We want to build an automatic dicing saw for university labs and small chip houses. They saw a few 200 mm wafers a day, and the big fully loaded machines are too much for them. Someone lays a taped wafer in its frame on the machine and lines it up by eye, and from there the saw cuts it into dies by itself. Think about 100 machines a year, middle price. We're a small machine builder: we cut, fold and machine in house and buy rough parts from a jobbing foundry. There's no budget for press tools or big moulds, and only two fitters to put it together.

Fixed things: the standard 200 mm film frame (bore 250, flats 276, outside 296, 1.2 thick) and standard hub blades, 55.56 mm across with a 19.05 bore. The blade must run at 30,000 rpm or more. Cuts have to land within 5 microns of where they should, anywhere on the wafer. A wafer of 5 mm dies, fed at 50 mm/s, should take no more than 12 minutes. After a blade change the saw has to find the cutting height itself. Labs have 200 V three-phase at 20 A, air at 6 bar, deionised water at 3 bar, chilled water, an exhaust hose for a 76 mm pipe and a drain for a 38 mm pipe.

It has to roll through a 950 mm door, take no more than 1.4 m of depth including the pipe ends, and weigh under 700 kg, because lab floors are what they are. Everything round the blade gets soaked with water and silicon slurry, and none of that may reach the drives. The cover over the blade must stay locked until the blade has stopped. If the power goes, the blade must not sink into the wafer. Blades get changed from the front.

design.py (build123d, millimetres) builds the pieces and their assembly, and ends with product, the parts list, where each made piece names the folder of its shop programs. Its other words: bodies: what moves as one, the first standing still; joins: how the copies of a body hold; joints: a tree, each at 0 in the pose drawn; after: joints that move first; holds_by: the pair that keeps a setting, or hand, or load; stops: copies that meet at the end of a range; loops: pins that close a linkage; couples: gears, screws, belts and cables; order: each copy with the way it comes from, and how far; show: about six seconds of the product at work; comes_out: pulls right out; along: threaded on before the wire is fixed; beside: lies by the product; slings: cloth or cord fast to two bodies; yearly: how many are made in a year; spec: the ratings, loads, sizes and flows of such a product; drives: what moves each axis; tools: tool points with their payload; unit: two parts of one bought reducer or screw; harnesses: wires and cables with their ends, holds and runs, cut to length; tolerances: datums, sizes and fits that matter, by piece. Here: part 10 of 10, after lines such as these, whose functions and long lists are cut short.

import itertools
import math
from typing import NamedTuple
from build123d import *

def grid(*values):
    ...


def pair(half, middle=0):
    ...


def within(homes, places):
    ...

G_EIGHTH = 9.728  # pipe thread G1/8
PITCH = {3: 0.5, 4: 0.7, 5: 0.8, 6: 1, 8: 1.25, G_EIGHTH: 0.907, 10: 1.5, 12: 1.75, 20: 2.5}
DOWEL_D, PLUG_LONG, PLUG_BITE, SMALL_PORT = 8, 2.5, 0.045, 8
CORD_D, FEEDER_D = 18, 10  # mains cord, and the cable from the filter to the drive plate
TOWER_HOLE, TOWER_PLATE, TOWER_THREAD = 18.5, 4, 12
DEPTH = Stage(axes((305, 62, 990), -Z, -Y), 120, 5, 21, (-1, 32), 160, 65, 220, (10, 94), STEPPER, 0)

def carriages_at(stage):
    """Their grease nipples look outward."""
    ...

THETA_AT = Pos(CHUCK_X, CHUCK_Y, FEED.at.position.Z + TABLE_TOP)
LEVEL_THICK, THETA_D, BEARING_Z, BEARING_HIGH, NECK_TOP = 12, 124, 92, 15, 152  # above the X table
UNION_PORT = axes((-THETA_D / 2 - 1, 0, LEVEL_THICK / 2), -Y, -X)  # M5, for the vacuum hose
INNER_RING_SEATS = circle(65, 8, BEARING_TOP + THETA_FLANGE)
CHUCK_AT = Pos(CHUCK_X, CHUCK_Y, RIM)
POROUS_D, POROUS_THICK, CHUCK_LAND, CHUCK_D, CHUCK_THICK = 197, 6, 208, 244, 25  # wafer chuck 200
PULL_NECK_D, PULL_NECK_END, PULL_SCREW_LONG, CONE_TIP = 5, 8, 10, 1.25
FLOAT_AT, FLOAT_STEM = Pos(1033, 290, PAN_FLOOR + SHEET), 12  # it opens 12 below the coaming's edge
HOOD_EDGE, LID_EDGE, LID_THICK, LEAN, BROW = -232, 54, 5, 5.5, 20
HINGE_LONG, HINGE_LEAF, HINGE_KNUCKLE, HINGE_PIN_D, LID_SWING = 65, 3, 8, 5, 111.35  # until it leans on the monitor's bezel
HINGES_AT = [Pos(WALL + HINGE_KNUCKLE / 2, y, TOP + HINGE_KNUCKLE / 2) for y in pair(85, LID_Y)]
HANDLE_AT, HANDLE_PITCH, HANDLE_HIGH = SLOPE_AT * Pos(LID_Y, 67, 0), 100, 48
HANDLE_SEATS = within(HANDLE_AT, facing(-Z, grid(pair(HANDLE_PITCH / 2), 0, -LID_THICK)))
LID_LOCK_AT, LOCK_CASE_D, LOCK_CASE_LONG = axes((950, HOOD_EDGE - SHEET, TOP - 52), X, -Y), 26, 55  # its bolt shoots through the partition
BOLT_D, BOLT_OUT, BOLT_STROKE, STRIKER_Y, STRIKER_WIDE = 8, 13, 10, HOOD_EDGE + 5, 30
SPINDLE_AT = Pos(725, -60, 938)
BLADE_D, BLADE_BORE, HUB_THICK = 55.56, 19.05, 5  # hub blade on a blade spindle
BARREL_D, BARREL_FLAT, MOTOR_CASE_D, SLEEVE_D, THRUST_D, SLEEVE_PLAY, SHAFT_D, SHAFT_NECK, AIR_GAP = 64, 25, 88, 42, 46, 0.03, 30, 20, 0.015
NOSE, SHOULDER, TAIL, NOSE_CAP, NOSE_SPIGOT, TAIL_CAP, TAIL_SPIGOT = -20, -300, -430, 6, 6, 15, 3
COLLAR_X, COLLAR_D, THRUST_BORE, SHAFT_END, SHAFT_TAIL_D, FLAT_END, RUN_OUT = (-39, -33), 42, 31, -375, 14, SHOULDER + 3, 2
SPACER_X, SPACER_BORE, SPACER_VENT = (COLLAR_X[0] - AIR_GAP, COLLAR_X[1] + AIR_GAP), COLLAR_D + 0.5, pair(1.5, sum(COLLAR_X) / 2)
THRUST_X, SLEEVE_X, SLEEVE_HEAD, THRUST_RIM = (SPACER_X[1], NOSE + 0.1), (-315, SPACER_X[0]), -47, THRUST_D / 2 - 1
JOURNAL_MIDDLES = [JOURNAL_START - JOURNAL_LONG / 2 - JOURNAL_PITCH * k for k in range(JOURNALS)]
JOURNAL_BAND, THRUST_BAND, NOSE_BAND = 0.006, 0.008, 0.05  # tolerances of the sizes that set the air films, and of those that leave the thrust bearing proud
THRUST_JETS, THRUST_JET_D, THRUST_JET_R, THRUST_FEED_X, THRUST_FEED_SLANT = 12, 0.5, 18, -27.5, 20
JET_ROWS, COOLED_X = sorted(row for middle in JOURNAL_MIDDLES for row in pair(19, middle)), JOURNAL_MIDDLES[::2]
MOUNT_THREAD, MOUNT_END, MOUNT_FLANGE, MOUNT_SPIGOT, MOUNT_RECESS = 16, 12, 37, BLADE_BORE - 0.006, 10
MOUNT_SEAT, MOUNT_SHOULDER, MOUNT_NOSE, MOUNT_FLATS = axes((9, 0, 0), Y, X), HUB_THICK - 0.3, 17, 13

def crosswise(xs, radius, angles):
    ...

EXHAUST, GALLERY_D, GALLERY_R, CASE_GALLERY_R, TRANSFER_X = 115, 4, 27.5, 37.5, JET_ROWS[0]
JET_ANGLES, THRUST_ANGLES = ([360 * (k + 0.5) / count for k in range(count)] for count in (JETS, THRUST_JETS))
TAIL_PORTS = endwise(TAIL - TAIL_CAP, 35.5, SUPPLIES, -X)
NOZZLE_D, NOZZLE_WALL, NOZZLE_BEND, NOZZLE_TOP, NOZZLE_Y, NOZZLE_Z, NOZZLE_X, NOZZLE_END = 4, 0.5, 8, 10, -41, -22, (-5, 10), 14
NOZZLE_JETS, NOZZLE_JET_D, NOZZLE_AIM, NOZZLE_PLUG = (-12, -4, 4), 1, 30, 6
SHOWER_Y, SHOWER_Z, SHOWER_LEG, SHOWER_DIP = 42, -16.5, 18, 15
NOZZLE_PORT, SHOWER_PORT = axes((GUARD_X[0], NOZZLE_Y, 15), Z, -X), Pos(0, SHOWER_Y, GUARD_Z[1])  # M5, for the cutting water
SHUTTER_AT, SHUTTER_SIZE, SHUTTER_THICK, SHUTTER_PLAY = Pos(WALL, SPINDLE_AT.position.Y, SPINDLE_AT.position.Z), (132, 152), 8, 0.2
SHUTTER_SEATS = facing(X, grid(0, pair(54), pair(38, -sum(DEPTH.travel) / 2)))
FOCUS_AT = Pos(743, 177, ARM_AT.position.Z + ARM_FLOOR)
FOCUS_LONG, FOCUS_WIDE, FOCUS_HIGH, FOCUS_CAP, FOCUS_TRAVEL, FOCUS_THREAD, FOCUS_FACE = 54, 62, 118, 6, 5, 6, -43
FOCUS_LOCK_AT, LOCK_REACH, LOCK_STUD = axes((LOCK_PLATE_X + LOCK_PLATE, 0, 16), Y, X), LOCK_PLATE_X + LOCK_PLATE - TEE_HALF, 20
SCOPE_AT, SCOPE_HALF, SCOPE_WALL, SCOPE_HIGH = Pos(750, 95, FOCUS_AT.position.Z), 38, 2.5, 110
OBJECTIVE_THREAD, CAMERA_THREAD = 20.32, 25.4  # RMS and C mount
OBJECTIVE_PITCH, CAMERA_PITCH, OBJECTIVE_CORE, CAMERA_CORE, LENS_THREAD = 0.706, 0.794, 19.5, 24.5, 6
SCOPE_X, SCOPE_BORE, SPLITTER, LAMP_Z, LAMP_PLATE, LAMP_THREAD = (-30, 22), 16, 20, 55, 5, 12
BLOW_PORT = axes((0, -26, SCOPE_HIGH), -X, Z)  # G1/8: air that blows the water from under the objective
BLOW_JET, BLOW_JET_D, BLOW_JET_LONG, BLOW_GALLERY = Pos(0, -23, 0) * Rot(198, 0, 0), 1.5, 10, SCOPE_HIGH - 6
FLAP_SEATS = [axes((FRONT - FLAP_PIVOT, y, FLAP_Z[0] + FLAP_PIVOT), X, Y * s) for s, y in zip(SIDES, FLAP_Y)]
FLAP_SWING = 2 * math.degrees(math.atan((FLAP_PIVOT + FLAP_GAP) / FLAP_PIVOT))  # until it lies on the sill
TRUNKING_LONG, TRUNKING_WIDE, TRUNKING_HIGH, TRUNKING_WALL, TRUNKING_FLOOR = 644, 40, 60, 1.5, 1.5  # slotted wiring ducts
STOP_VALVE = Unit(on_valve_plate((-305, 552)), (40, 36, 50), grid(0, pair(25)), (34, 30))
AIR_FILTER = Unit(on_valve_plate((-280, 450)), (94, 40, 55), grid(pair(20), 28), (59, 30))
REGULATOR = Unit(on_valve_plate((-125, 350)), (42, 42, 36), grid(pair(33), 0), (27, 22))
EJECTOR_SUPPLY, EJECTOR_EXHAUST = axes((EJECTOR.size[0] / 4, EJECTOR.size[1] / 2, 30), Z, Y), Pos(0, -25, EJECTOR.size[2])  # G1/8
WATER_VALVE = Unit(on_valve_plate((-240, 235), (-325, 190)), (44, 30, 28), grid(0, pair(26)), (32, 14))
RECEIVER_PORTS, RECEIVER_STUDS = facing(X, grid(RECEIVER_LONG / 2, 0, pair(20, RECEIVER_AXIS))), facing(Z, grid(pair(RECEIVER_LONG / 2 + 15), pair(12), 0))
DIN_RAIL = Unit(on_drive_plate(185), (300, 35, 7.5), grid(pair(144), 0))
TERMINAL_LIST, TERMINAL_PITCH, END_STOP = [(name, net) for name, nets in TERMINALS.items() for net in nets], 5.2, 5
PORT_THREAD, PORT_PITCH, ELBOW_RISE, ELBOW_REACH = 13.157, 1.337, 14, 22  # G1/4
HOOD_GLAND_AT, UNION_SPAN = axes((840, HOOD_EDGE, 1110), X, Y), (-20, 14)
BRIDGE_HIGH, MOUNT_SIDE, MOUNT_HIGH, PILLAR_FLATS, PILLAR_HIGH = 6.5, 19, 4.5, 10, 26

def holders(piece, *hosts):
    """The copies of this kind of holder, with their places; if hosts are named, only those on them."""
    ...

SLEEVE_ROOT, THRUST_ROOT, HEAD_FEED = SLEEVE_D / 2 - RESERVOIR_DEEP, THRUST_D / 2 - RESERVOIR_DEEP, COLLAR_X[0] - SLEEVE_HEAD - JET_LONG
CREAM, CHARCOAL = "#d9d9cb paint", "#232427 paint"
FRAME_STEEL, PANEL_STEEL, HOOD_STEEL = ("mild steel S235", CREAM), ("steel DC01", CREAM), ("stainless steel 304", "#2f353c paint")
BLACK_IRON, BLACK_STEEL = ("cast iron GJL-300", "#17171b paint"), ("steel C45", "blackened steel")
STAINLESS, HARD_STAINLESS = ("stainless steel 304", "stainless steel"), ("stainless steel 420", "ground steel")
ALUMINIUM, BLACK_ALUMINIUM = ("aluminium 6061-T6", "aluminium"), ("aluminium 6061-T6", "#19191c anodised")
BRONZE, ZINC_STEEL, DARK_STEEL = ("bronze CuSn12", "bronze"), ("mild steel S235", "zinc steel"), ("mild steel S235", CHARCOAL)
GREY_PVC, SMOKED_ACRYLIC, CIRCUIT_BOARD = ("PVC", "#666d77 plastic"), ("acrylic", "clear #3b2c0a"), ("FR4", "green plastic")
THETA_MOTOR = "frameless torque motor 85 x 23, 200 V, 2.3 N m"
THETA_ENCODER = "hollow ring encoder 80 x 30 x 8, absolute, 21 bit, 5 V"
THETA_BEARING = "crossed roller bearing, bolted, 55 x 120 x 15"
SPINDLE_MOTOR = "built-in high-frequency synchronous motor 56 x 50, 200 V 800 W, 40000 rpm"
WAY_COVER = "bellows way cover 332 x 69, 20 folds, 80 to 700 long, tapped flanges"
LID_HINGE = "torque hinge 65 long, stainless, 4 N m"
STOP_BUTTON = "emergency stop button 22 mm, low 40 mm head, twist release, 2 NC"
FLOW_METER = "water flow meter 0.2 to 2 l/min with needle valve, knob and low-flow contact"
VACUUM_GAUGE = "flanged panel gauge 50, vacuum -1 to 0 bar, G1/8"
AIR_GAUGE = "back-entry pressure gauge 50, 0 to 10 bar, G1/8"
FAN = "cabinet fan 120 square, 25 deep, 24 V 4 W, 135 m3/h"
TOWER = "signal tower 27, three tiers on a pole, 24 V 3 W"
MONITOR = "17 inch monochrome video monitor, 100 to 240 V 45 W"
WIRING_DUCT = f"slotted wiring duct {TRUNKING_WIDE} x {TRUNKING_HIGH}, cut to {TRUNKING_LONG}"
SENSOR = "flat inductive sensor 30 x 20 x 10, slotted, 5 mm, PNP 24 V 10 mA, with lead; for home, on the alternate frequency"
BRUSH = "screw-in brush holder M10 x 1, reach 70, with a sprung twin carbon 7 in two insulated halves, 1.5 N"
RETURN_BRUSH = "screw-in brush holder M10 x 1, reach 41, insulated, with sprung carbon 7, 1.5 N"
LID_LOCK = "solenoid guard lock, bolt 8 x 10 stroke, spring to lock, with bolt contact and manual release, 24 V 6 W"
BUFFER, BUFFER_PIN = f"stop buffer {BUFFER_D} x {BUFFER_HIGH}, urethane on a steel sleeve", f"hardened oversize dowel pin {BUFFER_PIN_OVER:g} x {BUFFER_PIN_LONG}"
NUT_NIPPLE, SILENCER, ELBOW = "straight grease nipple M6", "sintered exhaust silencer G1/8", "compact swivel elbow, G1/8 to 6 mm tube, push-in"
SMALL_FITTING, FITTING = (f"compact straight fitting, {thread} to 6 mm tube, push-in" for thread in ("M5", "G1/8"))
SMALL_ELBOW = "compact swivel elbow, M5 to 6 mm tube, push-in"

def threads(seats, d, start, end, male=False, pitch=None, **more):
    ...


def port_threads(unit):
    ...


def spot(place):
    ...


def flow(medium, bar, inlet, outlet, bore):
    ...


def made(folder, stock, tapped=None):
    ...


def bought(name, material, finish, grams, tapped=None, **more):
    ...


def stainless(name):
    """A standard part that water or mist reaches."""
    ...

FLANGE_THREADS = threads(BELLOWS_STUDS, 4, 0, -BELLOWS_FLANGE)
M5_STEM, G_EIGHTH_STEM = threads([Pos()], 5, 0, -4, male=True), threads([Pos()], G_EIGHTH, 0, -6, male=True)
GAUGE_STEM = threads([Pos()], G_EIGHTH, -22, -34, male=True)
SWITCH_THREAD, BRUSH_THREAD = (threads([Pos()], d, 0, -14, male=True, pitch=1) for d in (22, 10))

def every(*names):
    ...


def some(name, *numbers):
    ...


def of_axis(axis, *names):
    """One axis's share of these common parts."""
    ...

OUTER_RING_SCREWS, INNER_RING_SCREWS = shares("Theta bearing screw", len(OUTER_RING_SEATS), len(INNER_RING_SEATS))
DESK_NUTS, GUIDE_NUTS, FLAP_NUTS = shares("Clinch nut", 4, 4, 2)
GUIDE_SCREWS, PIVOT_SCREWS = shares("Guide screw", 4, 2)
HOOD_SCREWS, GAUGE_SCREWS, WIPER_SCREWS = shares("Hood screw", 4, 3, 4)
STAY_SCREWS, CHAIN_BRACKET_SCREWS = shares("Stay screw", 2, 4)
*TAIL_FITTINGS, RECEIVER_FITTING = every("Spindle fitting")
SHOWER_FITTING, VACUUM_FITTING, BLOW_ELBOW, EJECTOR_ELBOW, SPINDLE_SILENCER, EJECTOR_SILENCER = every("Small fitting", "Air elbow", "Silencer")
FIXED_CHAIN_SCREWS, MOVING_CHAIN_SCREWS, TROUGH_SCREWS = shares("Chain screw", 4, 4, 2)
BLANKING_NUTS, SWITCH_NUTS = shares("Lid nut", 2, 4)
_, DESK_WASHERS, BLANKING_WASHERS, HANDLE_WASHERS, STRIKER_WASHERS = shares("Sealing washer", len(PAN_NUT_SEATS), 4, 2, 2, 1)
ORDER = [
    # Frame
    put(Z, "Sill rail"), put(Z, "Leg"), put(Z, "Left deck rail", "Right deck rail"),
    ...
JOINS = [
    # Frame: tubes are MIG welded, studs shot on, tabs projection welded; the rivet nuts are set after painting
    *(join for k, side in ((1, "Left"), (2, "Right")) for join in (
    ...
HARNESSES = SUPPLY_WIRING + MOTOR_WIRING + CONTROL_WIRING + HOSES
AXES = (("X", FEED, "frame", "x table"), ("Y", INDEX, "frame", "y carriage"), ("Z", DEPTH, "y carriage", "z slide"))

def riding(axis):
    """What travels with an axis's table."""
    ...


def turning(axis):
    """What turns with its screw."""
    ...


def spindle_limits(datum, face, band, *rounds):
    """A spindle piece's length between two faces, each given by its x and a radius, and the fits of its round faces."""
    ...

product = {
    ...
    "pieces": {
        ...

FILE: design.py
        "Buffer": bought(BUFFER, "steel", "#8a8440 plastic", 12),
        "Buffer pin": bought(BUFFER_PIN, "bearing steel", "ground steel", 35),
        "Axis sensor": bought(SENSOR, "ABS", "#d8a019 plastic", 15),
        "Sensor screw": {"bought": "ISO4762 M3x12"},
        # Theta unit and chuck
        "Levelling plate": made("levelling_plate", STAINLESS),
        "Jacking screw": {"bought": "ISO4026 M6x12"},
        "Levelling plate screw": {"bought": "ISO4762 M6x25"},
        "Theta housing": made("theta_housing", BLACK_ALUMINIUM),
        "Theta housing screw": {"bought": "ISO4762 M5x16"},
        "Theta motor stator": bought(THETA_MOTOR, "electrical steel", "copper", 480),

        "Theta motor rotor": bought(THETA_MOTOR, "steel", "bright steel", 130),
        "Theta encoder stator": bought(THETA_ENCODER, "aluminium", "black plastic", 50),
        "Theta encoder rotor": bought(THETA_ENCODER, "steel", "bright steel", 60),
        "Theta bearing outer ring": bought(THETA_BEARING, "bearing steel", "ground steel", 620),
        "Theta bearing inner ring": bought(THETA_BEARING, "bearing steel", "ground steel", 380, threads(INNER_RING_SEATS, 5, -10, -25)),
        "Theta bearing screw": {"bought": "ISO4762 M5x20"},
        "Theta shaft": made("theta_shaft", STAINLESS),
        "Return brush holder": bought(RETURN_BRUSH, "bakelite", "black plastic", 4, BRUSH_THREAD),
        "Return brush": bought(RETURN_BRUSH, "carbon graphite", "black", 0.7),
        "Union O-ring": {"bought": "ORING 9.5x1.5"},
        "Neck O-ring": {"bought": "ORING 47.5x1.5"},
        "Cover post": made("cover_post", STAINLESS),
        "Table cover": made("table_cover", ("aluminium 5052-H32", "#0c0c10 paint")),
        "Cover collar": made("cover_collar", BLACK_ALUMINIUM),
        "Cover washer": {"bought": "NYLON M5"},
        "Table cover screw": stainless("ISO7380 M5x10 A2"),
        "Left bellows": bought(WAY_COVER, "coated polyester cloth", "#3a3330 rubber", 200, flexible=True),
        "Right bellows": bought(WAY_COVER, "coated polyester cloth", "#3a3330 rubber", 120, flexible=True),
        "Bellows pan flange": bought(WAY_COVER, "aluminium", "black paint", 120, FLANGE_THREADS),
        "Bellows table flange": bought(WAY_COVER, "aluminium", "black paint", 120, FLANGE_THREADS),
        "Bellows screw": stainless("ISO7380 M4x6 A2"),
        "Bellows stud": stainless("ISO4026 M4x10 A2"),
        "Sealing washer": {"bought": "NYLON M4"},
        "Bellows dome nut": stainless("DIN1587 M4"),
        "Chuck base": made("chuck_base", (ALUMINIUM[0], "#19191c nickel")),  # black nickel conducts the current by which the blade finds the chuck
        "Chuck base screw": stainless("ISO4762 M5x20 A2"),
        "Chuck pin": bought("grooved pin 5 x 12, ISO 8745", *STAINLESS, 1.8),
        "Chuck body": made("chuck_body", STAINLESS),
        "Pull stud": made("pull_stud", STAINLESS),
        "Pull screw": bought("set screw with cone point M5 x 10, ISO 4027, A2", *STAINLESS, 1, threads([Pos()], 5, 0, 2 - PULL_SCREW_LONG, male=True)),
        "Seat O-ring": {"bought": "ORING 70x2"},
        "Porous plate": made("porous_plate", ("ceramic Al2O3", "#b49c86 plastic")),  # glass-bonded porous alumina, 40% open pores of 20 microns, not the dense grade
        "Frame plate": made("frame_plate", STAINLESS),
        "Frame plate screw": stainless("ISO10642 M3x8 A2"),
        "Frame magnet": {"bought": "MAGNET 8x3"},
        # Spindle
        "Spindle cradle": made("spindle_cradle", BLACK_STEEL),
        "Cradle screw": {"bought": "ISO4762 M8x40"},
        "Cradle dowel": {"bought": "ISO2338 6x20"},
        "Spindle clamp": made("spindle_clamp", BLACK_STEEL),
        "Clamp screw": {"bought": "ISO4762 M8x35"},
        "Spindle housing": made("spindle_housing", STAINLESS),
        "Key pin": stainless("ISO2338 6x10"),
        "Gallery plug": bought("expanding sealing plug 4 x 2.5", "stainless steel", "stainless steel", 0.25),
        "Cross plug": bought("expanding sealing plug 3 x 2.5", "stainless steel", "stainless steel", 0.14),
        "Thrust bearing": made("thrust_bearing", BRONZE),
        "Thrust O-ring": {"bought": "ORING 43.5x1.5"},
        "Journal bearing": made("journal_bearing", BRONZE),
        "Thrust spacer": made("thrust_spacer", HARD_STAINLESS),
        "Spindle shaft": made("spindle_shaft", HARD_STAINLESS),
        "Stator jacket": made("stator_jacket", BRONZE),
        "Jacket O-ring": {"bought": "ORING 62.5x2"},
        "Jacket pin": {"bought": "ISO2338 2x8"},
        "Spindle motor stator": bought(SPINDLE_MOTOR, "electrical steel", "copper", 600),
        "Spindle motor rotor": bought(SPINDLE_MOTOR, "steel", "bright steel", 115),
        "Nose cap": made("nose_cap", STAINLESS),
        "Nose screw": stainless("ISO4762 M3x20 A2"),
        "Tail cap": made("tail_cap", STAINLESS),
        "Port O-ring": {"bought": "ORING 4x1.5"},
        "Spindle fitting": bought(FITTING, "brass", "chrome", 10, G_EIGHTH_STEM),
        "Silencer": bought(SILENCER, "bronze", "bronze", 9, G_EIGHTH_STEM),
        "Brush holder": bought(BRUSH, "bakelite", "black plastic", 5, BRUSH_THREAD),
        "Contact brush": bought(BRUSH, "carbon graphite", "black", 0.7),
        "Tail screw": stainless("ISO4762 M4x25 A2"),
        "Blade mount": made("blade_mount", HARD_STAINLESS, threads([MOUNT_SEAT], MOUNT_THREAD, HUB_THICK - 9, MOUNT_END - 9, male=True, pitch=1, left=True)),
        "Mount screw": bought("left-hand socket cap screw M5 x 12 LH, A2", *STAINLESS, 3.2, threads([Pos()], 5, 0, -12, male=True, left=True)),
        "Hub blade": bought("diamond hub blade 55.56 x 0.1, bore 19.05", "aluminium", "aluminium", 14),
        "Blade nut": made("blade_nut", STAINLESS, threads([MOUNT_SEAT], MOUNT_THREAD, HUB_THICK - 9, MOUNT_END - 9, pitch=1, left=True)),
        "Blade guard": made("blade_guard", ALUMINIUM),
        "Guard cover": made("guard_cover", STAINLESS),
        "Guard cover screw": stainless("ISO4762 M4x10 A2"),
        "Nozzle block": made("nozzle_block", STAINLESS),
        "Nozzle block screw": stainless("ISO4762 M4x25 A2"),
        "Blade nozzle": made("blade_nozzle", STAINLESS),
        "Front blade nozzle": made("front_blade_nozzle", STAINLESS),
        "Nozzle plug": stainless("ISO2338 3x6"),
        "Nozzle elbow": bought(SMALL_ELBOW, "stainless steel", "stainless steel", 6, M5_STEM),
        "Shower nozzle": made("shower_nozzle", STAINLESS),
        "Small fitting": bought(SMALL_FITTING, "stainless steel", "stainless steel", 6, M5_STEM),
        "Blade detector": bought("through-beam fork sensor 8 for blade breakage, IP67, 24 V 20 mA", "stainless steel", "stainless steel", 14),
        "Splash plate": made("splash_plate", ("acetal (POM)", "black plastic")),
        "Wiper": made("wiper", ("rubber NBR", "black rubber")),
        "Wiper plate": made("wiper_plate", STAINLESS),
        "Guide bush": made("guide_bush", STAINLESS),
        "Guide screw": stainless("ISO7380 M4x16 A2"),
        # Microscope
        "Microscope arm": made("microscope_arm", ("aluminium A356", CHARCOAL)),
        "Arm screw": {"bought": "ISO4762 M8x30"},
        "Arm cover": made("arm_cover", ("steel DC01", CHARCOAL)),
        "Arm cover side": made("arm_cover_side", ("steel DC01", CHARCOAL)),
        "Arm cover screw": stainless("ISO7380 M3x6 A2"),
        "Focus block": made("focus_block", BLACK_ALUMINIUM),
        "Focus block screw": stainless("ISO4762 M4x25 A2"),
        "Focus cap": made("focus_cap", BLACK_ALUMINIUM),
        "Focus cap screw": stainless("ISO10642 M3x12 A2"),
        "Grease nipple": bought("straight grease nipple M3, 11 long", "stainless steel", "stainless steel", 1.5, threads([Pos()], 3, 0, -4, male=True)),
        "Oil hole screw": stainless("ISO7380 M3x5 A2"),
        "Lock plate": made("lock_plate", ("stainless steel 304", CHARCOAL)),
        "Lock plate screw": stainless("ISO10642 M3x12 A2"),
        "Focus lock": bought(f"knurled knob 33 with stainless stud M5 x {LOCK_STUD}", "stainless steel", "black plastic", 20, threads([Pos()], 5, LOCK_STUD - LOCK_REACH, -LOCK_REACH, male=True)),
        "Focus screw": made("focus_screw", STAINLESS, threads([Pos()], FOCUS_THREAD, -4, -30, male=True)),
        "Focus knob": made("focus_knob", BLACK_ALUMINIUM),
        "Focus set screw": stainless("ISO4026 M4x8 A2"),
        "Focus slide": made("focus_slide", ("brass C360", CHARCOAL), threads([Pos(0, 0, FOCUS_HIGH - FOCUS_TRAVEL)], FOCUS_THREAD, -4, -32)),
        "Microscope body": made("microscope_body", BLACK_ALUMINIUM),
        "Microscope screw": stainless("ISO4762 M4x25 A2"),
        "Objective": bought("microscope objective 5x, 43 mm working distance, RMS thread", "brass", "black paint", 70, threads([Pos()], OBJECTIVE_THREAD, 0, 4.5, male=True, pitch=OBJECTIVE_PITCH)),
        "Beam splitter": bought("beam splitter cube 20, 50:50", "glass", "clear", 20),
        "Lamp plate": made("lamp_plate", BLACK_ALUMINIUM),
        "Lamp plate screw": stainless("ISO4762 M3x12 A2"),
        "Microscope lamp": bought("LED spot lamp with condenser, M12 x 1, 24 V 1 W", "aluminium", "black paint", 10, threads([Pos()], LAMP_THREAD, 0, -9, male=True, pitch=1)),
        "Air elbow": bought(ELBOW, "stainless steel", "stainless steel", 12, G_EIGHTH_STEM),
        "Camera": bought("CCD camera 29 x 29 with C-mount adapter, 12 V 2 W", "aluminium", "black paint", 60, threads([Pos()], CAMERA_THREAD, 0, -4, male=True, pitch=CAMERA_PITCH)),
        "Microscope cover": made("microscope_cover", ("PA12", CREAM)),
        "Microscope cover screw": stainless("ISO10642 M3x8 A2"),
        # Wet chamber
        "Chamber wall": made("chamber_wall", STAINLESS),
        "Drip gutter": made("drip_gutter", STAINLESS),
        "Drain pan": made("drain_pan", STAINLESS),
        "Pan rim": made("pan_rim", STAINLESS),
        "Pan coaming": made("pan_coaming", STAINLESS),
        "Pan seal": made("pan_seal", ("rubber EPDM", "black rubber")),  # the profile is closed-cell sponge
        "Wall screw": stainless("ISO7380 M4x12 A2"),
        "Drain elbow": bought("stainless weld elbow 38 x 1.5 with tangents", "stainless steel 304", "stainless steel", 160),
        "Drain strainer": bought("dome strainer for a 35 outlet", *STAINLESS, 10),
        "Float switch": bought("miniature reed float switch M8 with its seal, opens as it rises, 24 V 1 A, with lead", "PP", "white plastic", 6, threads([Pos()], 8, 0, -FLOAT_STEM, male=True)),
        "Float switch nut": bought("plastic nut M8", "PP", "white plastic", 0.5, threads([Pos()], 8, 0, 5)),
        "Drain hose": bought("ribbed drain hose, bore 38, 250 long", "PVC", "#cfc8b4 plastic", 130),
        "Hose clip": bought("worm drive hose clip 32 to 50", "stainless steel", "stainless steel", 20),
        "Drain pipe": made("drain_pipe", GREY_PVC),
        "Pipe saddle": bought("pipe saddle clip 38", "stainless steel", "stainless steel", 25),
        "Saddle screw": stainless("ISO7380 M4x12 A2"),
        "Exhaust duct": made("exhaust_duct", GREY_PVC),
        "Duct flange": made("duct_flange", GREY_PVC),
        "Duct screw": stainless("ISO7380 M4x16 A2"),
        "Hood": made("hood", HOOD_STEEL),
        "Hood side": made("hood_side", HOOD_STEEL),
        "Hood apron": made("hood_apron", HOOD_STEEL),
        "Hood seal": bought("self-adhesive closed-cell sponge strip 6 x 10", "foam EPDM", "black rubber", 6),
        "Hood partition": made("hood_partition", HOOD_STEEL),
        "Hood angle": made("hood_angle", STAINLESS),
        "Wall rail screw": stainless("ISO7380 M4x16 A2"),
        "Hood screw": stainless("ISO7380 M3x10 A2"),
        "Flow meter": bought(FLOW_METER, "acrylic", "#1c1410 plastic", 110, threads([Pos()], 12, 0, 10, male=True, pitch=1)),
        "Flow meter knob": bought(FLOW_METER, "ABS", "black plastic", 3),
        "Vacuum gauge case": bought(VACUUM_GAUGE, "steel", "black paint", 90, GAUGE_STEM),
        "Vacuum gauge dial": bought(VACUUM_GAUGE, "aluminium", "#7d8a8c paint", 5),
        "Vacuum gauge glass": bought(VACUUM_GAUGE, "glass", "clear", 5),
        "Small clinch nut": stainless("CLINCH M3"),
        "Gauge connector": bought("female connector, G1/8 to 6 mm tube, push-in", "brass", "chrome", 16, threads([Pos()], G_EIGHTH, 0, 8)),
        "Hood gland": bought("cable gland M12 x 1.5 for a 4 mm cable, IP68", "stainless steel", "stainless steel", 22, threads([Pos()], 12, 0, -8, male=True, pitch=1.5)),
        "Hood gland nut": bought("gland lock nut M12 x 1.5", "stainless steel", "stainless steel", 3, threads([Pos()], 12, 0, 4, pitch=1.5)),
        "Lid switch": bought("coded magnetic safety switch 36 x 26 x 13, 2 NO, 24 V 0.4 A, 8 mm, with lead", "PBT", "#2b2b2e plastic", 30),
        "Lid lock case": bought(LID_LOCK, "stainless steel", "stainless steel", 230),
        "Lid lock bolt": bought(LID_LOCK, "stainless steel", "stainless steel", 26),
        "Lid striker": made("lid_striker", STAINLESS),
        "Lid pad": made("lid_pad", SMOKED_ACRYLIC),
        "Lid magnet": bought("coded actuating magnet 36 x 26 x 13", "PBT", "#2b2b2e plastic", 22),
        "Interlock screw": stainless("ISO7380 M4x20 A2"),
        "Lid nut": stainless("ISO4032 M4"),
        "Lid": made("lid", SMOKED_ACRYLIC),
        "Lid side": made("lid_side", SMOKED_ACRYLIC),
        "Lid bar": made("lid_bar", STAINLESS),
        "Blanking screw": stainless("ISO7380 M4x10 A2"),
        "Lid handle": bought("bow handle 100, tapped M4", "PA6", "black plastic", 35, threads(within(HANDLE_AT.inverse(), HANDLE_SEATS), 4, -LID_THICK, -17)),
        "Handle screw": stainless("ISO7380 M4x16 A2"),
        "Hinge wall leaf": bought(LID_HINGE, "stainless steel", "stainless steel", 72),
        "Hinge lid leaf": bought(LID_HINGE, "stainless steel", "stainless steel", 41),
        "Hinge lid screw": stainless("ISO7380 M4x12 A2"),
        # Console
        "Console shell": made("console_shell", PANEL_STEEL),
        "Left console end": made("left_console_end", PANEL_STEEL),
        "Right console end": made("right_console_end", PANEL_STEEL),
        "Console screw": {"bought": "ISO4762 M5x16"},
        "Weld stud": bought("capacitor discharge weld stud M4 x 8", "mild steel", "copper", 0.8, threads([Pos()], 4, 1, 8, male=True)),
        "Control recess": made("control_recess", PANEL_STEEL),
        "Plain washer": {"bought": "ISO7089 M4"},
        "Plain nut": {"bought": "ISO4032 M4"},
        "Flap": made("flap", PANEL_STEEL),
        "Flap window": made("flap_window", SMOKED_ACRYLIC),
        "Flap pivot": made("flap_pivot", STAINLESS),
        "Latch socket": made("latch_socket", FRAME_STEEL),
        "Flap catch": bought("magnetic push latch 10 x 40, ribbed barrel, 14 mm travel, 8 N", "acetal (POM)", "grey plastic", 4.7),
        "Start button": bought("lit push button 22 mm, green, 24 V, 1 NO", "PA6", "#1f7a55 plastic", 40, SWITCH_THREAD),
        "Lamp knob": bought("panel potentiometer 22 mm with knob, 10 k", "PA6", "black plastic", 40, SWITCH_THREAD),
        "Key switch": bought("key switch 22 mm, off, on, start", "zinc", "black plastic", 70, SWITCH_THREAD),
        "Stop button body": bought(STOP_BUTTON, "zinc", "chrome", 45, SWITCH_THREAD),
        "Stop button head": bought(STOP_BUTTON, "PA6", "#d8231f plastic", 14),
        "Stop legend ring": bought("legend ring 58 for a 22 mm stop button", "PVC", "#e8cf16 plastic", 3),
        "Switch ring nut": bought("switch fixing ring M22 x 1", "PA6", "black plastic", 4, threads([Pos()], 22, 0, 6, pitch=1)),
        "Disk drive": bought("3.5 inch disk drive, 5 V 2 W", "steel", "#cfcab4 plastic", 400),
        "Controller hatch": made("controller_hatch", PANEL_STEEL),
        "Standoff": bought("self-clinching standoff M3 x 12, thick wall, for a 5.4 hole", "steel", "zinc steel", 1.5, threads([Pos()], 3, 4, 12)),
        "Controller board": made("controller_board", CIRCUIT_BOARD),
        "Recess screw": {"bought": "ISO7380 M3x6"},
        "Console top": made("console_top", STAINLESS),
        "Console top end": made("console_top_end", STAINLESS),
        "Clinch nut": stainless("CLINCH M4"),
        "Console top screw": stainless("ISO7380 M4x6 A2"),
        "Keyboard bezel": made("keyboard_bezel", ("PA12", "#4a4b4a plastic")),
        "Key board": made("key_board", CIRCUIT_BOARD),
        "Key board screw": {"bought": "TAPPING 2.9x6.5"},
        "Grey key": bought("key switch with grey cap 15 x 12", "ABS", "#c4c5c6 plastic", 2),
        "Blue key": bought("key switch with blue cap 15 x 12", "ABS", "#3c55a5 plastic", 2),
        "Yellow key": bought("key switch with yellow cap 15 x 12", "ABS", "#e3c72c plastic", 2),
        "Red key": bought("key switch with red cap 15 x 12", "ABS", "#b92a3a plastic", 2),
        "Enter key": bought("key switch with yellow cap 31 x 12", "ABS", "#e3c72c plastic", 3),
        "Splash cover": made("splash_cover", ("acrylic", "clear")),
        "Splash cover rib": made("splash_cover_rib", ("acrylic", "clear")),
        # Valve plate
        "Valve plate": made("valve_plate", DARK_STEEL),
        "Valve plate screw": {"bought": "ISO4762 M5x16"},
        "Air stop valve": bought("hand shut-off valve 3/2, G1/4", "aluminium", "#2a3a55 paint", 180, port_threads(STOP_VALVE)),
        "Air filter": bought("air filter 5 micron with mist separator, G1/4, 800 l/min", "aluminium", "#8f8b82 paint", 400, port_threads(AIR_FILTER)),
        "Air regulator": bought("air pressure regulator G1/4, 0.5 to 8.5 bar", "aluminium", "black paint", 200, port_threads(REGULATOR) + threads([Pos(0, 0, REGULATOR.size[2])], 9.728, 0, -11, pitch=0.907)),
        "Air gauge case": bought(AIR_GAUGE, "steel", "black paint", 85, GAUGE_STEM),
        "Air gauge dial": bought(AIR_GAUGE, "aluminium", "white paint", 5),
        "Air gauge glass": bought(AIR_GAUGE, "glass", "clear", 5),
        "Valve block": bought("manifold of four 3/2 solenoid valves, one normally open, G1/8, 24 V 2 W each", "aluminium", "black plastic", 600),
        "Vacuum ejector": bought("vacuum ejector with supply and release valves and vacuum switch, 24 V, -0.85 bar", "PBT", "black plastic", 300, threads([EJECTOR_SUPPLY, EJECTOR_EXHAUST], G_EIGHTH, 0, -SMALL_PORT)),
        "Water separator": bought("vacuum water separator with 5 micron filter, bowl and drain cock, push-in ports 6", "PC", "#8f8b82 plastic", 110),
        "Air receiver": bought("air receiver 5 l, 10 bar, G1/8, on feet", "steel", "#2a3a55 paint", 3600, threads(RECEIVER_PORTS, G_EIGHTH, 0, -SMALL_PORT)),
        "Check valve": bought("screw-in check valve, 6 mm tube to G1/8, push-in", "brass", "chrome", 12, G_EIGHTH_STEM),
        "Water valve": bought("water solenoid valve 2/2, G1/4, stainless, 24 V 6 W, coil with suppressor", "stainless steel", "blackened steel", 350, port_threads(WATER_VALVE)),
        "Pressure switch": bought("air pressure switch 1 to 8 bar, 24 V", "zinc", "#77736c paint", 150),
        "Unit screw": {"bought": "ISO7380 M4x6"},
        "Push-in elbow": bought("swivel elbow, G1/4 to 8 mm tube, push-in", "brass", "chrome", 20, threads([Pos()], PORT_THREAD, 0, -7, male=True, pitch=PORT_PITCH)),
        "Port plug": bought("blanking plug for a 6 mm push-in port", "PBT", "white plastic", 0.8),
        "Hose shelf": made("hose_shelf", DARK_STEEL),
        "Hose shelf screw": {"bought": "ISO4762 M5x16"},
        "Bulkhead union": bought("bulkhead union M12 x 1 for 6 mm tube, push-in", "stainless steel", "stainless steel", 20, threads([Pos()], 12, 0, UNION_SPAN[0], male=True, pitch=1)),
        "Bulkhead nut": bought("panel nut M12 x 1, 16 across flats", "stainless steel", "stainless steel", 8, threads([Pos()], 12, 0, 8, pitch=1)),
        "Flow switch": bought("reed flow switch, closes at 1 l/min, 6 mm stem and push-in port, 24 V 0.5 A, with lead", "acetal (POM)", "black plastic", 25),
        # Electrics
        "Drive plate": made("drive_plate", ZINC_STEEL),
        "Drive plate screw": {"bought": "ISO4762 M5x16"},
        "Left drive box side": made("left_drive_box_side", DARK_STEEL),
        "Right drive box side": made("right_drive_box_side", DARK_STEEL),
        "Drive box floor": made("drive_box_floor", DARK_STEEL),
        "Drive box roof": made("drive_box_roof", STAINLESS),
        "Drive box door": made("drive_box_door", ZINC_STEEL),
        "Braking resistor": bought("braking resistor 150 ohm 60 W, 3 kJ, aluminium case, with leads", "aluminium", "aluminium", 170),
        "Spindle inverter": bought("high-frequency inverter 1.5 kW, 200 V, with brake chopper, safe torque off and safe standstill output, 105 x 143 x 158", "ABS", "dark grey plastic", 1400),
        "Servo drive": bought("servo drive 0.4 kW, 230 V, 2.8 A, with safe torque off, 40 x 168 x 170", "ABS", "dark grey plastic", 1000),
        "Stepper driver": bought("microstep driver 24 to 48 V, 4.2 A, with safe torque off", "aluminium", "black paint", 280),
        "Power supply": bought("enclosed power supply 24 V 150 W, 6.5 A, on edge brackets", "aluminium", "aluminium", 480),
        "DIN rail": bought(f"top-hat rail 35 x 7.5, {DIN_RAIL.size[0]} long", "steel", "zinc steel", 100),
        "Contactor": bought("rail-mounted contactor, 3 poles and a mirror contact, 20 A, 24 V DC coil with suppressor", "PA6", "grey plastic", 254),
        "Safety controller": bought("programmable safety relay, two channels, with timed safe outputs, 24 V 4 W, 22.5 wide", "PA6", "#e8cf16 plastic", 180),
        "Control breaker": bought("circuit breaker 2-pole C4 230 V", "PA6", "white plastic", 140),
        "Terminal row": bought(f"row of {len(TERMINAL_LIST)} rail terminals 2.5 mm2, 24 A, one with a 1 A fuse, with combs and end stops", "PA6", "grey plastic", 290),
        "Lower wiring duct": bought(WIRING_DUCT, "PVC", "#8d9297 plastic", 200),
        "Upper wiring duct": bought(WIRING_DUCT, "PVC", "#8d9297 plastic", 200),
        "Wiring duct cover": bought(f"cover for a wiring duct {TRUNKING_WIDE} wide", "PVC", "#8d9297 plastic", 70),
        "Breaker bracket": made("breaker_bracket", DARK_STEEL),
        "Breaker bracket screw": {"bought": "ISO4762 M5x16"},
        "Main breaker": bought("earth leakage breaker 3-pole 15 A 200 V", "PA6", "black plastic", 450),
        "Line filter": bought("three-phase line filter 16 A 250 V", "steel", "zinc steel", 300),
        "Cord clamp": bought(f"beaded strain relief saddle {CORD_D}", "stainless steel", "stainless steel", 14),
        "Feeder clamp": bought(f"beaded strain relief saddle {FEEDER_D}", "stainless steel", "stainless steel", 10),
        "Earth stud": bought("weld stud M5 x 16, ISO 13918 PT, steel 4.8, copper plated", "mild steel S235", "copper", 2.1, threads([Pos()], 5, 2, 16, male=True)),
        "Earth washer": {"bought": "ISO7089 M5"},
        "Earth lock washer": bought("spring lock washer M5, DIN 127 B, 5.1 x 9.2 x 1.2", "zinc steel", "zinc steel", 0.4),
        "Earth nut": {"bought": "ISO4032 M5"},
        "Earth screw": {"bought": "ISO7380 M5x10"},
        "Earth tab": bought("cranked weld tab 6.3 x 0.8, nickel plated", "steel DC01", "nickel", 0.9),
        "Side rod": made("side_rod", FRAME_STEEL),
        "Deck rod": made("deck_rod", FRAME_STEEL),
        "Post rod": made("post_rod", FRAME_STEEL),
        "Console rod": made("console_rod", FRAME_STEEL),
        "Tie bridge": made("tie_bridge", PANEL_STEEL),
        "Tie mount": bought(f"self-adhesive cable tie mount {MOUNT_SIDE} x {MOUNT_SIDE}", "PA6", "white plastic", 0.8),
        "Tie pillar": bought("screw-in cable tie mount, hexagon 10 x 26, stud M5", "PA6", "white plastic", 2.3, threads([Pos()], 5, 0, -8, male=True)),
        "Loom stay": made("loom_stay", ZINC_STEEL),
        "Stay screw": {"bought": "ISO4762 M4x12"},
        "Spindle gland": bought("EMC gland M16 x 1.5 for an 8 mm cable", "brass", "chrome", 35, threads([Pos()], 16, 0, -8, male=True, pitch=1.5)),
        # Panels
        "Left top cover": made("left_top_cover", PANEL_STEEL),
        "Right top cover": made("right_top_cover", PANEL_STEEL),
        "Top cover stiffener": made("top_cover_stiffener", PANEL_STEEL),
        "Tower plate": made("tower_plate", FRAME_STEEL),
        "Top cover boss": made("top_cover_boss", FRAME_STEEL),
        "Top cover screw": {"bought": "ISO4762 M5x10"},
        "Grommet": bought("rubber grommet for a 40 hole, bore 34", "rubber", "black rubber", 4),
        "Upper side panel": made("upper_side_panel", PANEL_STEEL),
        "Lower side panel": made("lower_side_panel", PANEL_STEEL),
        "Flush pull": bought("snap-in flush pull 98 x 24", "ABS", "black plastic", 9),
        "Rear panel": made("rear_panel", PANEL_STEEL),
        "Front cover": made("front_cover", PANEL_STEEL),
        "Fan frame": bought(FAN, "PBT", "black plastic", 102),
        "Fan rotor": bought(FAN, "PBT", "black plastic", 70),
        "Fan guard": bought("wire finger guard for a 120 fan", "steel", "chrome", 35),
        "Fan screw": {"bought": "ISO7380 M4x35"},
        # Signal tower and monitor
        "Tower pole": bought(TOWER, "aluminium", "#dcdcd8 paint", 260, threads([Pos()], 18, 0, -TOWER_THREAD, male=True, pitch=1)),
        "Tower green tier": bought(TOWER, "PC", "#0f8f6a plastic", 20),
        "Tower amber tier": bought(TOWER, "PC", "#d98a14 plastic", 20),
        "Tower red tier": bought(TOWER, "PC", "#c0281e plastic", 20),
        "Tower nut": bought("panel nut M18 x 1", "brass", "chrome", 10, threads([Pos()], 18, 0, 5, pitch=1)),
        "Monitor case": bought(MONITOR, "steel", "#24262a paint", 8000),
        "Monitor bezel": bought(MONITOR, "ABS", "#2a2c31 plastic", 700),
        "Monitor tube": bought(MONITOR, "glass", "#454c46 plastic", 6500),
        "Monitor sockets": bought(MONITOR, "steel", "zinc steel", 50),
        "Monitor screw head": bought(MONITOR, "steel", "zinc steel", 0.5),
    },
    "bodies": {
        "frame": ["Base-1"],
        "x table": riding("X") + every(
            "X table", "Levelling plate", "Levelling plate screw", "Theta housing", "Theta housing screw", "Theta motor stator", "Theta encoder stator", "Theta bearing outer ring",
            "Cover post", "Table cover", "Cover collar", "Cover washer", "Table cover screw", "Left bellows", "Right bellows", "Bellows table flange", "Bellows screw",
            "Jacking screw", "Return brush holder", "Return brush", "Chain bracket", "Energy chain loop")
        + [*OUTER_RING_SCREWS, *CHAIN_BRACKET_SCREWS, *MOVING_CHAIN_SCREWS, VACUUM_FITTING],
        "x screw": turning("X"),
        "y carriage": riding("Y") + every(
            "Y saddle", "Column", "Column screw", "Column dowel", "Z rail", "Z motor bracket", "Z motor case", "Z motor screw", "Scale bracket", "Scale bracket screw", "Scale head",
            "Microscope arm", "Arm screw", "Arm cover", "Arm cover side", "Arm cover screw", "Focus block", "Focus block screw", "Focus cap", "Focus cap screw",
            "Grease nipple", "Oil hole screw", "Lock plate", "Lock plate screw")
        + of_axis("Z", "Rail screw", "Bracket screw", "Fixed support", "Fixed support screw", "Free support", "Free support screw", "Buffer", "Buffer pin", "Axis sensor", "Sensor screw")
        + [*some("Scale screw", 3, 4), *holders("Tie mount", "Column-1", "Y saddle-1"), *holders("Tie pillar", "Column-1")],
        "y screw": turning("Y"),
        "z slide": riding("Z") + every(
            "Z slide", "Spindle cradle", "Cradle screw", "Cradle dowel", "Key pin", "Loom stay",
            "Spindle clamp", "Clamp screw", "Spindle housing", "Thrust bearing", "Thrust O-ring", "Journal bearing", "Thrust spacer", "Spindle motor stator",
            "Nose cap", "Nose screw", "Tail cap", "Tail screw", "Blade guard", "Guard cover", "Guard cover screw", "Nozzle block", "Nozzle block screw", "Blade nozzle",
            "Spindle gland", "Gallery plug", "Cross plug", "Stator jacket", "Jacket O-ring", "Jacket pin", "Port O-ring", "Brush holder",
            "Contact brush", "Front blade nozzle", "Nozzle plug", "Nozzle elbow", "Shower nozzle", "Blade detector")
        + [*STAY_SCREWS, *TAIL_FITTINGS, SPINDLE_SILENCER, SHOWER_FITTING],
        "splash plate": every("Splash plate", "Wiper", "Wiper plate") + WIPER_SCREWS,
        "z screw": turning("Z"),
        "chuck": every(
            "Theta motor rotor", "Theta encoder rotor", "Theta bearing inner ring", "Theta shaft", "Union O-ring", "Chuck base", "Chuck base screw",
            "Chuck pin", "Chuck body", "Porous plate", "Frame plate", "Frame plate screw", "Frame magnet", "Neck O-ring", "Seat O-ring", "Pull stud", "Pull screw") + INNER_RING_SCREWS,
        "spindle": every(
            "Spindle shaft", "Spindle motor rotor", "Blade mount", "Mount screw", "Hub blade", "Blade nut"),
        "focus knob": every(
            "Focus screw", "Focus knob", "Focus set screw"),
        "microscope": every(
            "Focus slide", "Microscope body", "Microscope screw", "Objective", "Camera", "Microscope cover", "Microscope cover screw", "Beam splitter", "Lamp plate",
            "Lamp plate screw", "Microscope lamp") + [BLOW_ELBOW, *holders("Tie mount", "Microscope body-1")],
        "focus lock": every("Focus lock"),
        "lid": every(
            "Lid", "Lid side", "Blanking screw", "Lid handle", "Handle screw", "Hinge lid leaf", "Hinge lid screw", "Lid pad", "Lid magnet", "Lid bar", "Lid striker")
        + some("Interlock screw", 3, 4) + BLANKING_NUTS + BLANKING_WASHERS + HANDLE_WASHERS + STRIKER_WASHERS,
        "lid bolt": every("Lid lock bolt"),
        "flap": every(
            "Flap", "Flap window", "Flap pivot") + FLAP_NUTS + PIVOT_SCREWS,
    },
    "joins": JOINS,
    # The dowel holes are drilled and reamed through both pieces at assembly: the bed's once Y is square to X, the column's once the cradle is.
    "tolerances": {
        "together": [["Base", "Y bed"], ["Y saddle", "Column"]],
        "Spindle shaft": spindle_limits(*grid(COLLAR_X, THRUST_JET_R), THRUST_BAND, {"at": [JOURNAL_MIDDLES[0], SHAFT_D / 2, 0], "size": pair(JOURNAL_BAND / 2)}),
        "Journal bearing": spindle_limits(*grid((SLEEVE_X[1], SLEEVE_HEAD), THRUST_RIM), NOSE_BAND, {"at": [JOURNAL_MIDDLES[0], SHAFT_D / 2 + AIR_GAP, 0], "size": [-JOURNAL_BAND, 0]}),
        "Thrust spacer": spindle_limits(*grid(SPACER_X, THRUST_RIM), THRUST_BAND),
        "Thrust bearing": spindle_limits(*grid(THRUST_X, THRUST_RIM), NOSE_BAND),
        "Spindle housing": spindle_limits((SLEEVE_HEAD, THRUST_RIM), (NOSE, GALLERY_R), NOSE_BAND),
    },
    "joints": [
        *(joint for axis, stage, fixed, moving in AXES for joint in (
            {"name": f"{axis} axis", "type": "slide", "on": fixed, "moves": moving, "at": spot(carriages_at(stage)[0]), "axis": list(Plane(stage.at).x_dir), "range": stage.travel},
            {"name": f"{axis} screw", "type": "hinge", "on": fixed, "moves": f"{axis.lower()} screw", "at": spot(stage.at * Pos(-15, 0, 0)), "axis": list(Plane(stage.at).x_dir)})),
        {"name": "theta", "type": "hinge", "on": "x table", "moves": "chuck", "at": spot(THETA_AT * Pos(0, 0, BEARING_Z)), "axis": [0, 0, 1], "range": [-160, 160]},  # limited by its drive
        {"name": "spindle", "type": "hinge", "on": "z slide", "moves": "spindle", "at": spot(SPINDLE_AT * Pos(COLLAR_X[0], 0, 0)), "axis": [-1, 0, 0]},  # it cuts downward
        {"name": "focus", "type": "slide", "on": "y carriage", "moves": "microscope", "at": spot(FOCUS_AT * Pos(0, 0, FOCUS_HIGH / 2)), "axis": [0, 0, 1], "range": pair(FOCUS_TRAVEL)},
        {"name": "focus knob", "type": "hinge", "on": "y carriage", "moves": "focus knob", "at": spot(FOCUS_AT * Pos(0, 0, FOCUS_HIGH)), "axis": [0, 0, 1], "range": pair(360 * FOCUS_TRAVEL / PITCH[FOCUS_THREAD]),
         "after": {"focus lock": 90}},
        {"name": "focus lock", "type": "screw", "on": "y carriage", "moves": "focus lock", "at": spot(FOCUS_AT * FOCUS_LOCK_AT), "axis": [1, 0, 0], "pitch": PITCH[5],
         "range": [0, 360 * math.ceil(LOCK_REACH / PITCH[5])], "comes_out": True},
        {"name": "splash plate", "type": "slide", "on": "frame", "moves": "splash plate", "at": spot(SHUTTER_AT * SHUTTER_SEATS[0]), "axis": [0, 0, -1], "range": DEPTH.travel},
        {"name": "lid lock", "type": "slide", "on": "frame", "moves": "lid bolt", "at": spot(LID_LOCK_AT * Pos(0, 0, 10)), "axis": [0, -1, 0], "range": [0, BOLT_STROKE]},
        {"name": "lid", "type": "hinge", "on": "frame", "moves": "lid", "at": spot(HINGES_AT[0]), "axis": [0, -1, 0], "range": [0, LID_SWING], "after": {"lid lock": BOLT_STROKE},
         "holds_by": ["Hinge wall leaf-1", "Hinge lid leaf-1"]},
        # Shut, the flap is held by its latch's magnet; open, it lies on the sill
        {"name": "flap", "type": "hinge", "on": "frame", "moves": "flap", "at": spot(FLAP_SEATS[0]), "axis": [0, 1, 0], "range": [0, FLAP_SWING], "holds_by": "hand"},
    ],

    "stops": [
        *({"joint": f"{axis} axis", "at": end, "between": [*of_axis(axis, "Nut block"), buffer]} for axis, stage, *_ in AXES for end, buffer in zip(stage.travel, of_axis(axis, "Buffer"))),
        {"joint": "focus", "at": -FOCUS_TRAVEL, "between": ["Focus slide-1", "Microscope arm-1"]},
        {"joint": "focus", "at": FOCUS_TRAVEL, "between": ["Focus slide-1", "Focus cap-1"]},
        {"joint": "focus lock", "at": 0, "between": ["Focus lock-1", "Focus slide-1"]},
        *({"joint": "lid lock", "at": end, "between": ["Lid lock bolt-1", "Lid lock case-1"]} for end in (0, BOLT_STROKE)),
        {"joint": "lid", "at": 0, "between": ["Lid-1", "Pan seal-1"]},
        {"joint": "lid", "at": LID_SWING, "between": ["Lid-1", "Monitor bezel-1"]},
        {"joint": "flap", "at": 0, "between": ["Flap-1", "Flap catch-1"]},  # the plunger gives 1.5 more to unlatch
        {"joint": "flap", "at": FLAP_SWING, "between": ["Flap-1", "Console shell-1"]},
    ],
    "couples": [
        *({"follows": f"{axis} screw", "drive": f"{axis} axis", "ratio": -360 / stage.lead, "between": [f"{axis} ball screw-1", f"{axis} ball nut-1"], "unit": True} for axis, stage, *_ in AXES),
        {"follows": "focus", "drive": "focus knob", "ratio": -PITCH[FOCUS_THREAD] / 360, "between": ["Focus slide-1", "Focus screw-1"]},
    ],
    "loops": [{"between": ["z slide", "splash plate"], "type": "slot", "at": spot(SHUTTER_AT * Pos(SHUTTER_THICK / 2, 0, 0)), "axis": [0, 1, 0], "along": [1, 0, 0]}],  # the barrel runs through the plate
    "slings": [[copy, "frame", "x table"] for copy in every("Left bellows", "Right bellows")],  # coated cloth that folds between pan and table, and carries nothing
    # Thrust is 2 pi x 0.9 x torque / lead; at full speed on 24 V the Z stepper keeps half its holding torque, the Y stepper a sixth.
    "drives": [
        {"joint": "X axis", "by": ["X motor case-1", "X motor shaft-1"], "rated": 360, "peak": 1080, "speed": 300, "brake": False},
        {"joint": "Y axis", "by": ["Y motor case-1", "Y motor shaft-1"], "rated": 350, "peak": 2100, "speed": 100, "brake": False},
        {"joint": "Z axis", "by": ["Z motor case-1", "Z motor shaft-1"], "rated": 650, "peak": 1350, "speed": 30, "brake": True},
        {"joint": "theta", "by": ["Theta motor stator-1", "Theta motor rotor-1"], "rated": 2.3, "peak": 7, "speed": 180, "brake": False},
        {"joint": "spindle", "by": ["Spindle motor stator-1", "Spindle motor rotor-1"], "rated": 0.19, "peak": 0.3, "speed": 240000, "brake": False},
        {"joint": "lid lock", "by": ["Lid lock case-1", "Lid lock bolt-1"], "rated": 3, "peak": 8, "speed": 100, "brake": False},
    ],
    "tools": [
        {"on": "Porous plate-1", "at": spot(CHUCK_AT), "payload_kg": 0.5},  # wafer, tape and frame
        {"on": "Blade mount-1", "at": spot(SPINDLE_AT), "payload_kg": 0.05},
    ],
    "beside": every("Foot pad", "Foot nut"),
    "order": ORDER,
    "harnesses": HARNESSES,
    "show": [
        {"move": {"lid lock": BOLT_STROKE}, "seconds": 0.1},
        {"move": {"lid": 80, "flap": 90}, "seconds": 0.7},
        {"move": {"lid": 0, "flap": 0, "focus lock": 90}, "seconds": 0.7},
        {"move": {"lid lock": 0}, "seconds": 0.1},
        {"move": {"X axis": -115, "Y axis": 88, "focus knob": 180}, "seconds": 0.6},
        {"move": {"X axis": -140, "Y axis": 113, "Z axis": 30, "spindle": 720}, "seconds": 0.5},
        {"move": {"X axis": -400, "spindle": 2880}, "seconds": 0.9, "steady": True},
        {"move": {"Z axis": 20, "spindle": 3240}, "seconds": 0.2},
        {"move": {"X axis": -140, "Y axis": 160, "theta": 90, "spindle": 4320}, "seconds": 0.7},
        {"move": {"Z axis": 30, "spindle": 4680}, "seconds": 0.2},
        {"move": {"X axis": -400, "spindle": 6840}, "seconds": 0.9, "steady": True},
        {"move": {"Z axis": 0, "spindle": 7200}, "seconds": 0.3},
        {"move": {"X axis": 0, "Y axis": 0, "theta": 0, "focus knob": 0}, "seconds": 0.8},
    ],
    "spec": {
        "size": [None, None, 1750],
        "grams": 620000,
        "volts": 200, "watts": 800, "rpm": 40000, "bar": 5.5, "wafer": 200,  # watts and rpm are the spindle's
        "mates": [["Chuck body-1", "wafer chuck 200", spot(CHUCK_AT), [0, 0, 1]], ["Blade mount-1", "blade spindle", spot(SPINDLE_AT), [1, 0, 0]]],
        "wetted": every("Chamber wall", "Drain pan", "Pan coaming", "Pan seal", "Drain elbow", "Drain hose", "Drain pipe", "Exhaust duct", "Hood", "Hood partition", "Lid", "Splash plate",
                        "Hood apron", "Hood seal", "Wiper", "Wiper plate", "Drain strainer", "Float switch",
                        "Table cover", "Left bellows", "Right bellows", "Chuck base", "Chuck body", "Porous plate", "Frame plate", "Spindle housing", "Nose cap", "Blade mount",
                        "Blade nut", "Blade guard", "Guard cover", "Nozzle block", "Blade nozzle", "Front blade nozzle", "Shower nozzle"),
        "flows": [
            flow("air", 5.5, SPINDLE_AT * TAIL_PORTS[0], SPINDLE_AT * crosswise(JET_ROWS[-1:], SLEEVE_ROOT - 1, JET_ANGLES)[0], 1.5),
            flow("air", 5.5, SCOPE_AT * BLOW_PORT, SCOPE_AT * BLOW_JET * Pos(0, 0, -1), 1.2),
            flow("water", 3, SPINDLE_AT * TAIL_PORTS[1], SPINDLE_AT * TAIL_PORTS[2], 1.5),
            flow("water", 3, SPINDLE_AT * NOZZLE_PORT, SPINDLE_AT * Pos(NOZZLE_X[1], NOZZLE_JETS[-1], NOZZLE_Z), 2),
            flow("water", 3, SPINDLE_AT * SHOWER_PORT, SPINDLE_AT * Pos(0, SHOWER_Y, SHOWER_Z) * Rot(SHOWER_DIP, 0, 0) * Pos(0, 1 - SHOWER_LEG, 0), 2),
            flow("vacuum", -0.8, CHUCK_AT * Pos(0, 0, -POROUS_THICK - 3), THETA_AT * UNION_PORT, 2),
        ],
        "loads": [
            {"on": "Blade mount-1", "newtons": 80, "way": [0, 0, 1], "at": spot(SPINDLE_AT)},  # the air bearings' radial rating
            {"on": "Porous plate-1", "newtons": 100, "way": [0, 0, -1], "at": spot(CHUCK_AT)},  # a hand that smooths the tape
            {"in": "Spindle housing-1", "bar": 5.5},
        ],
    },
}
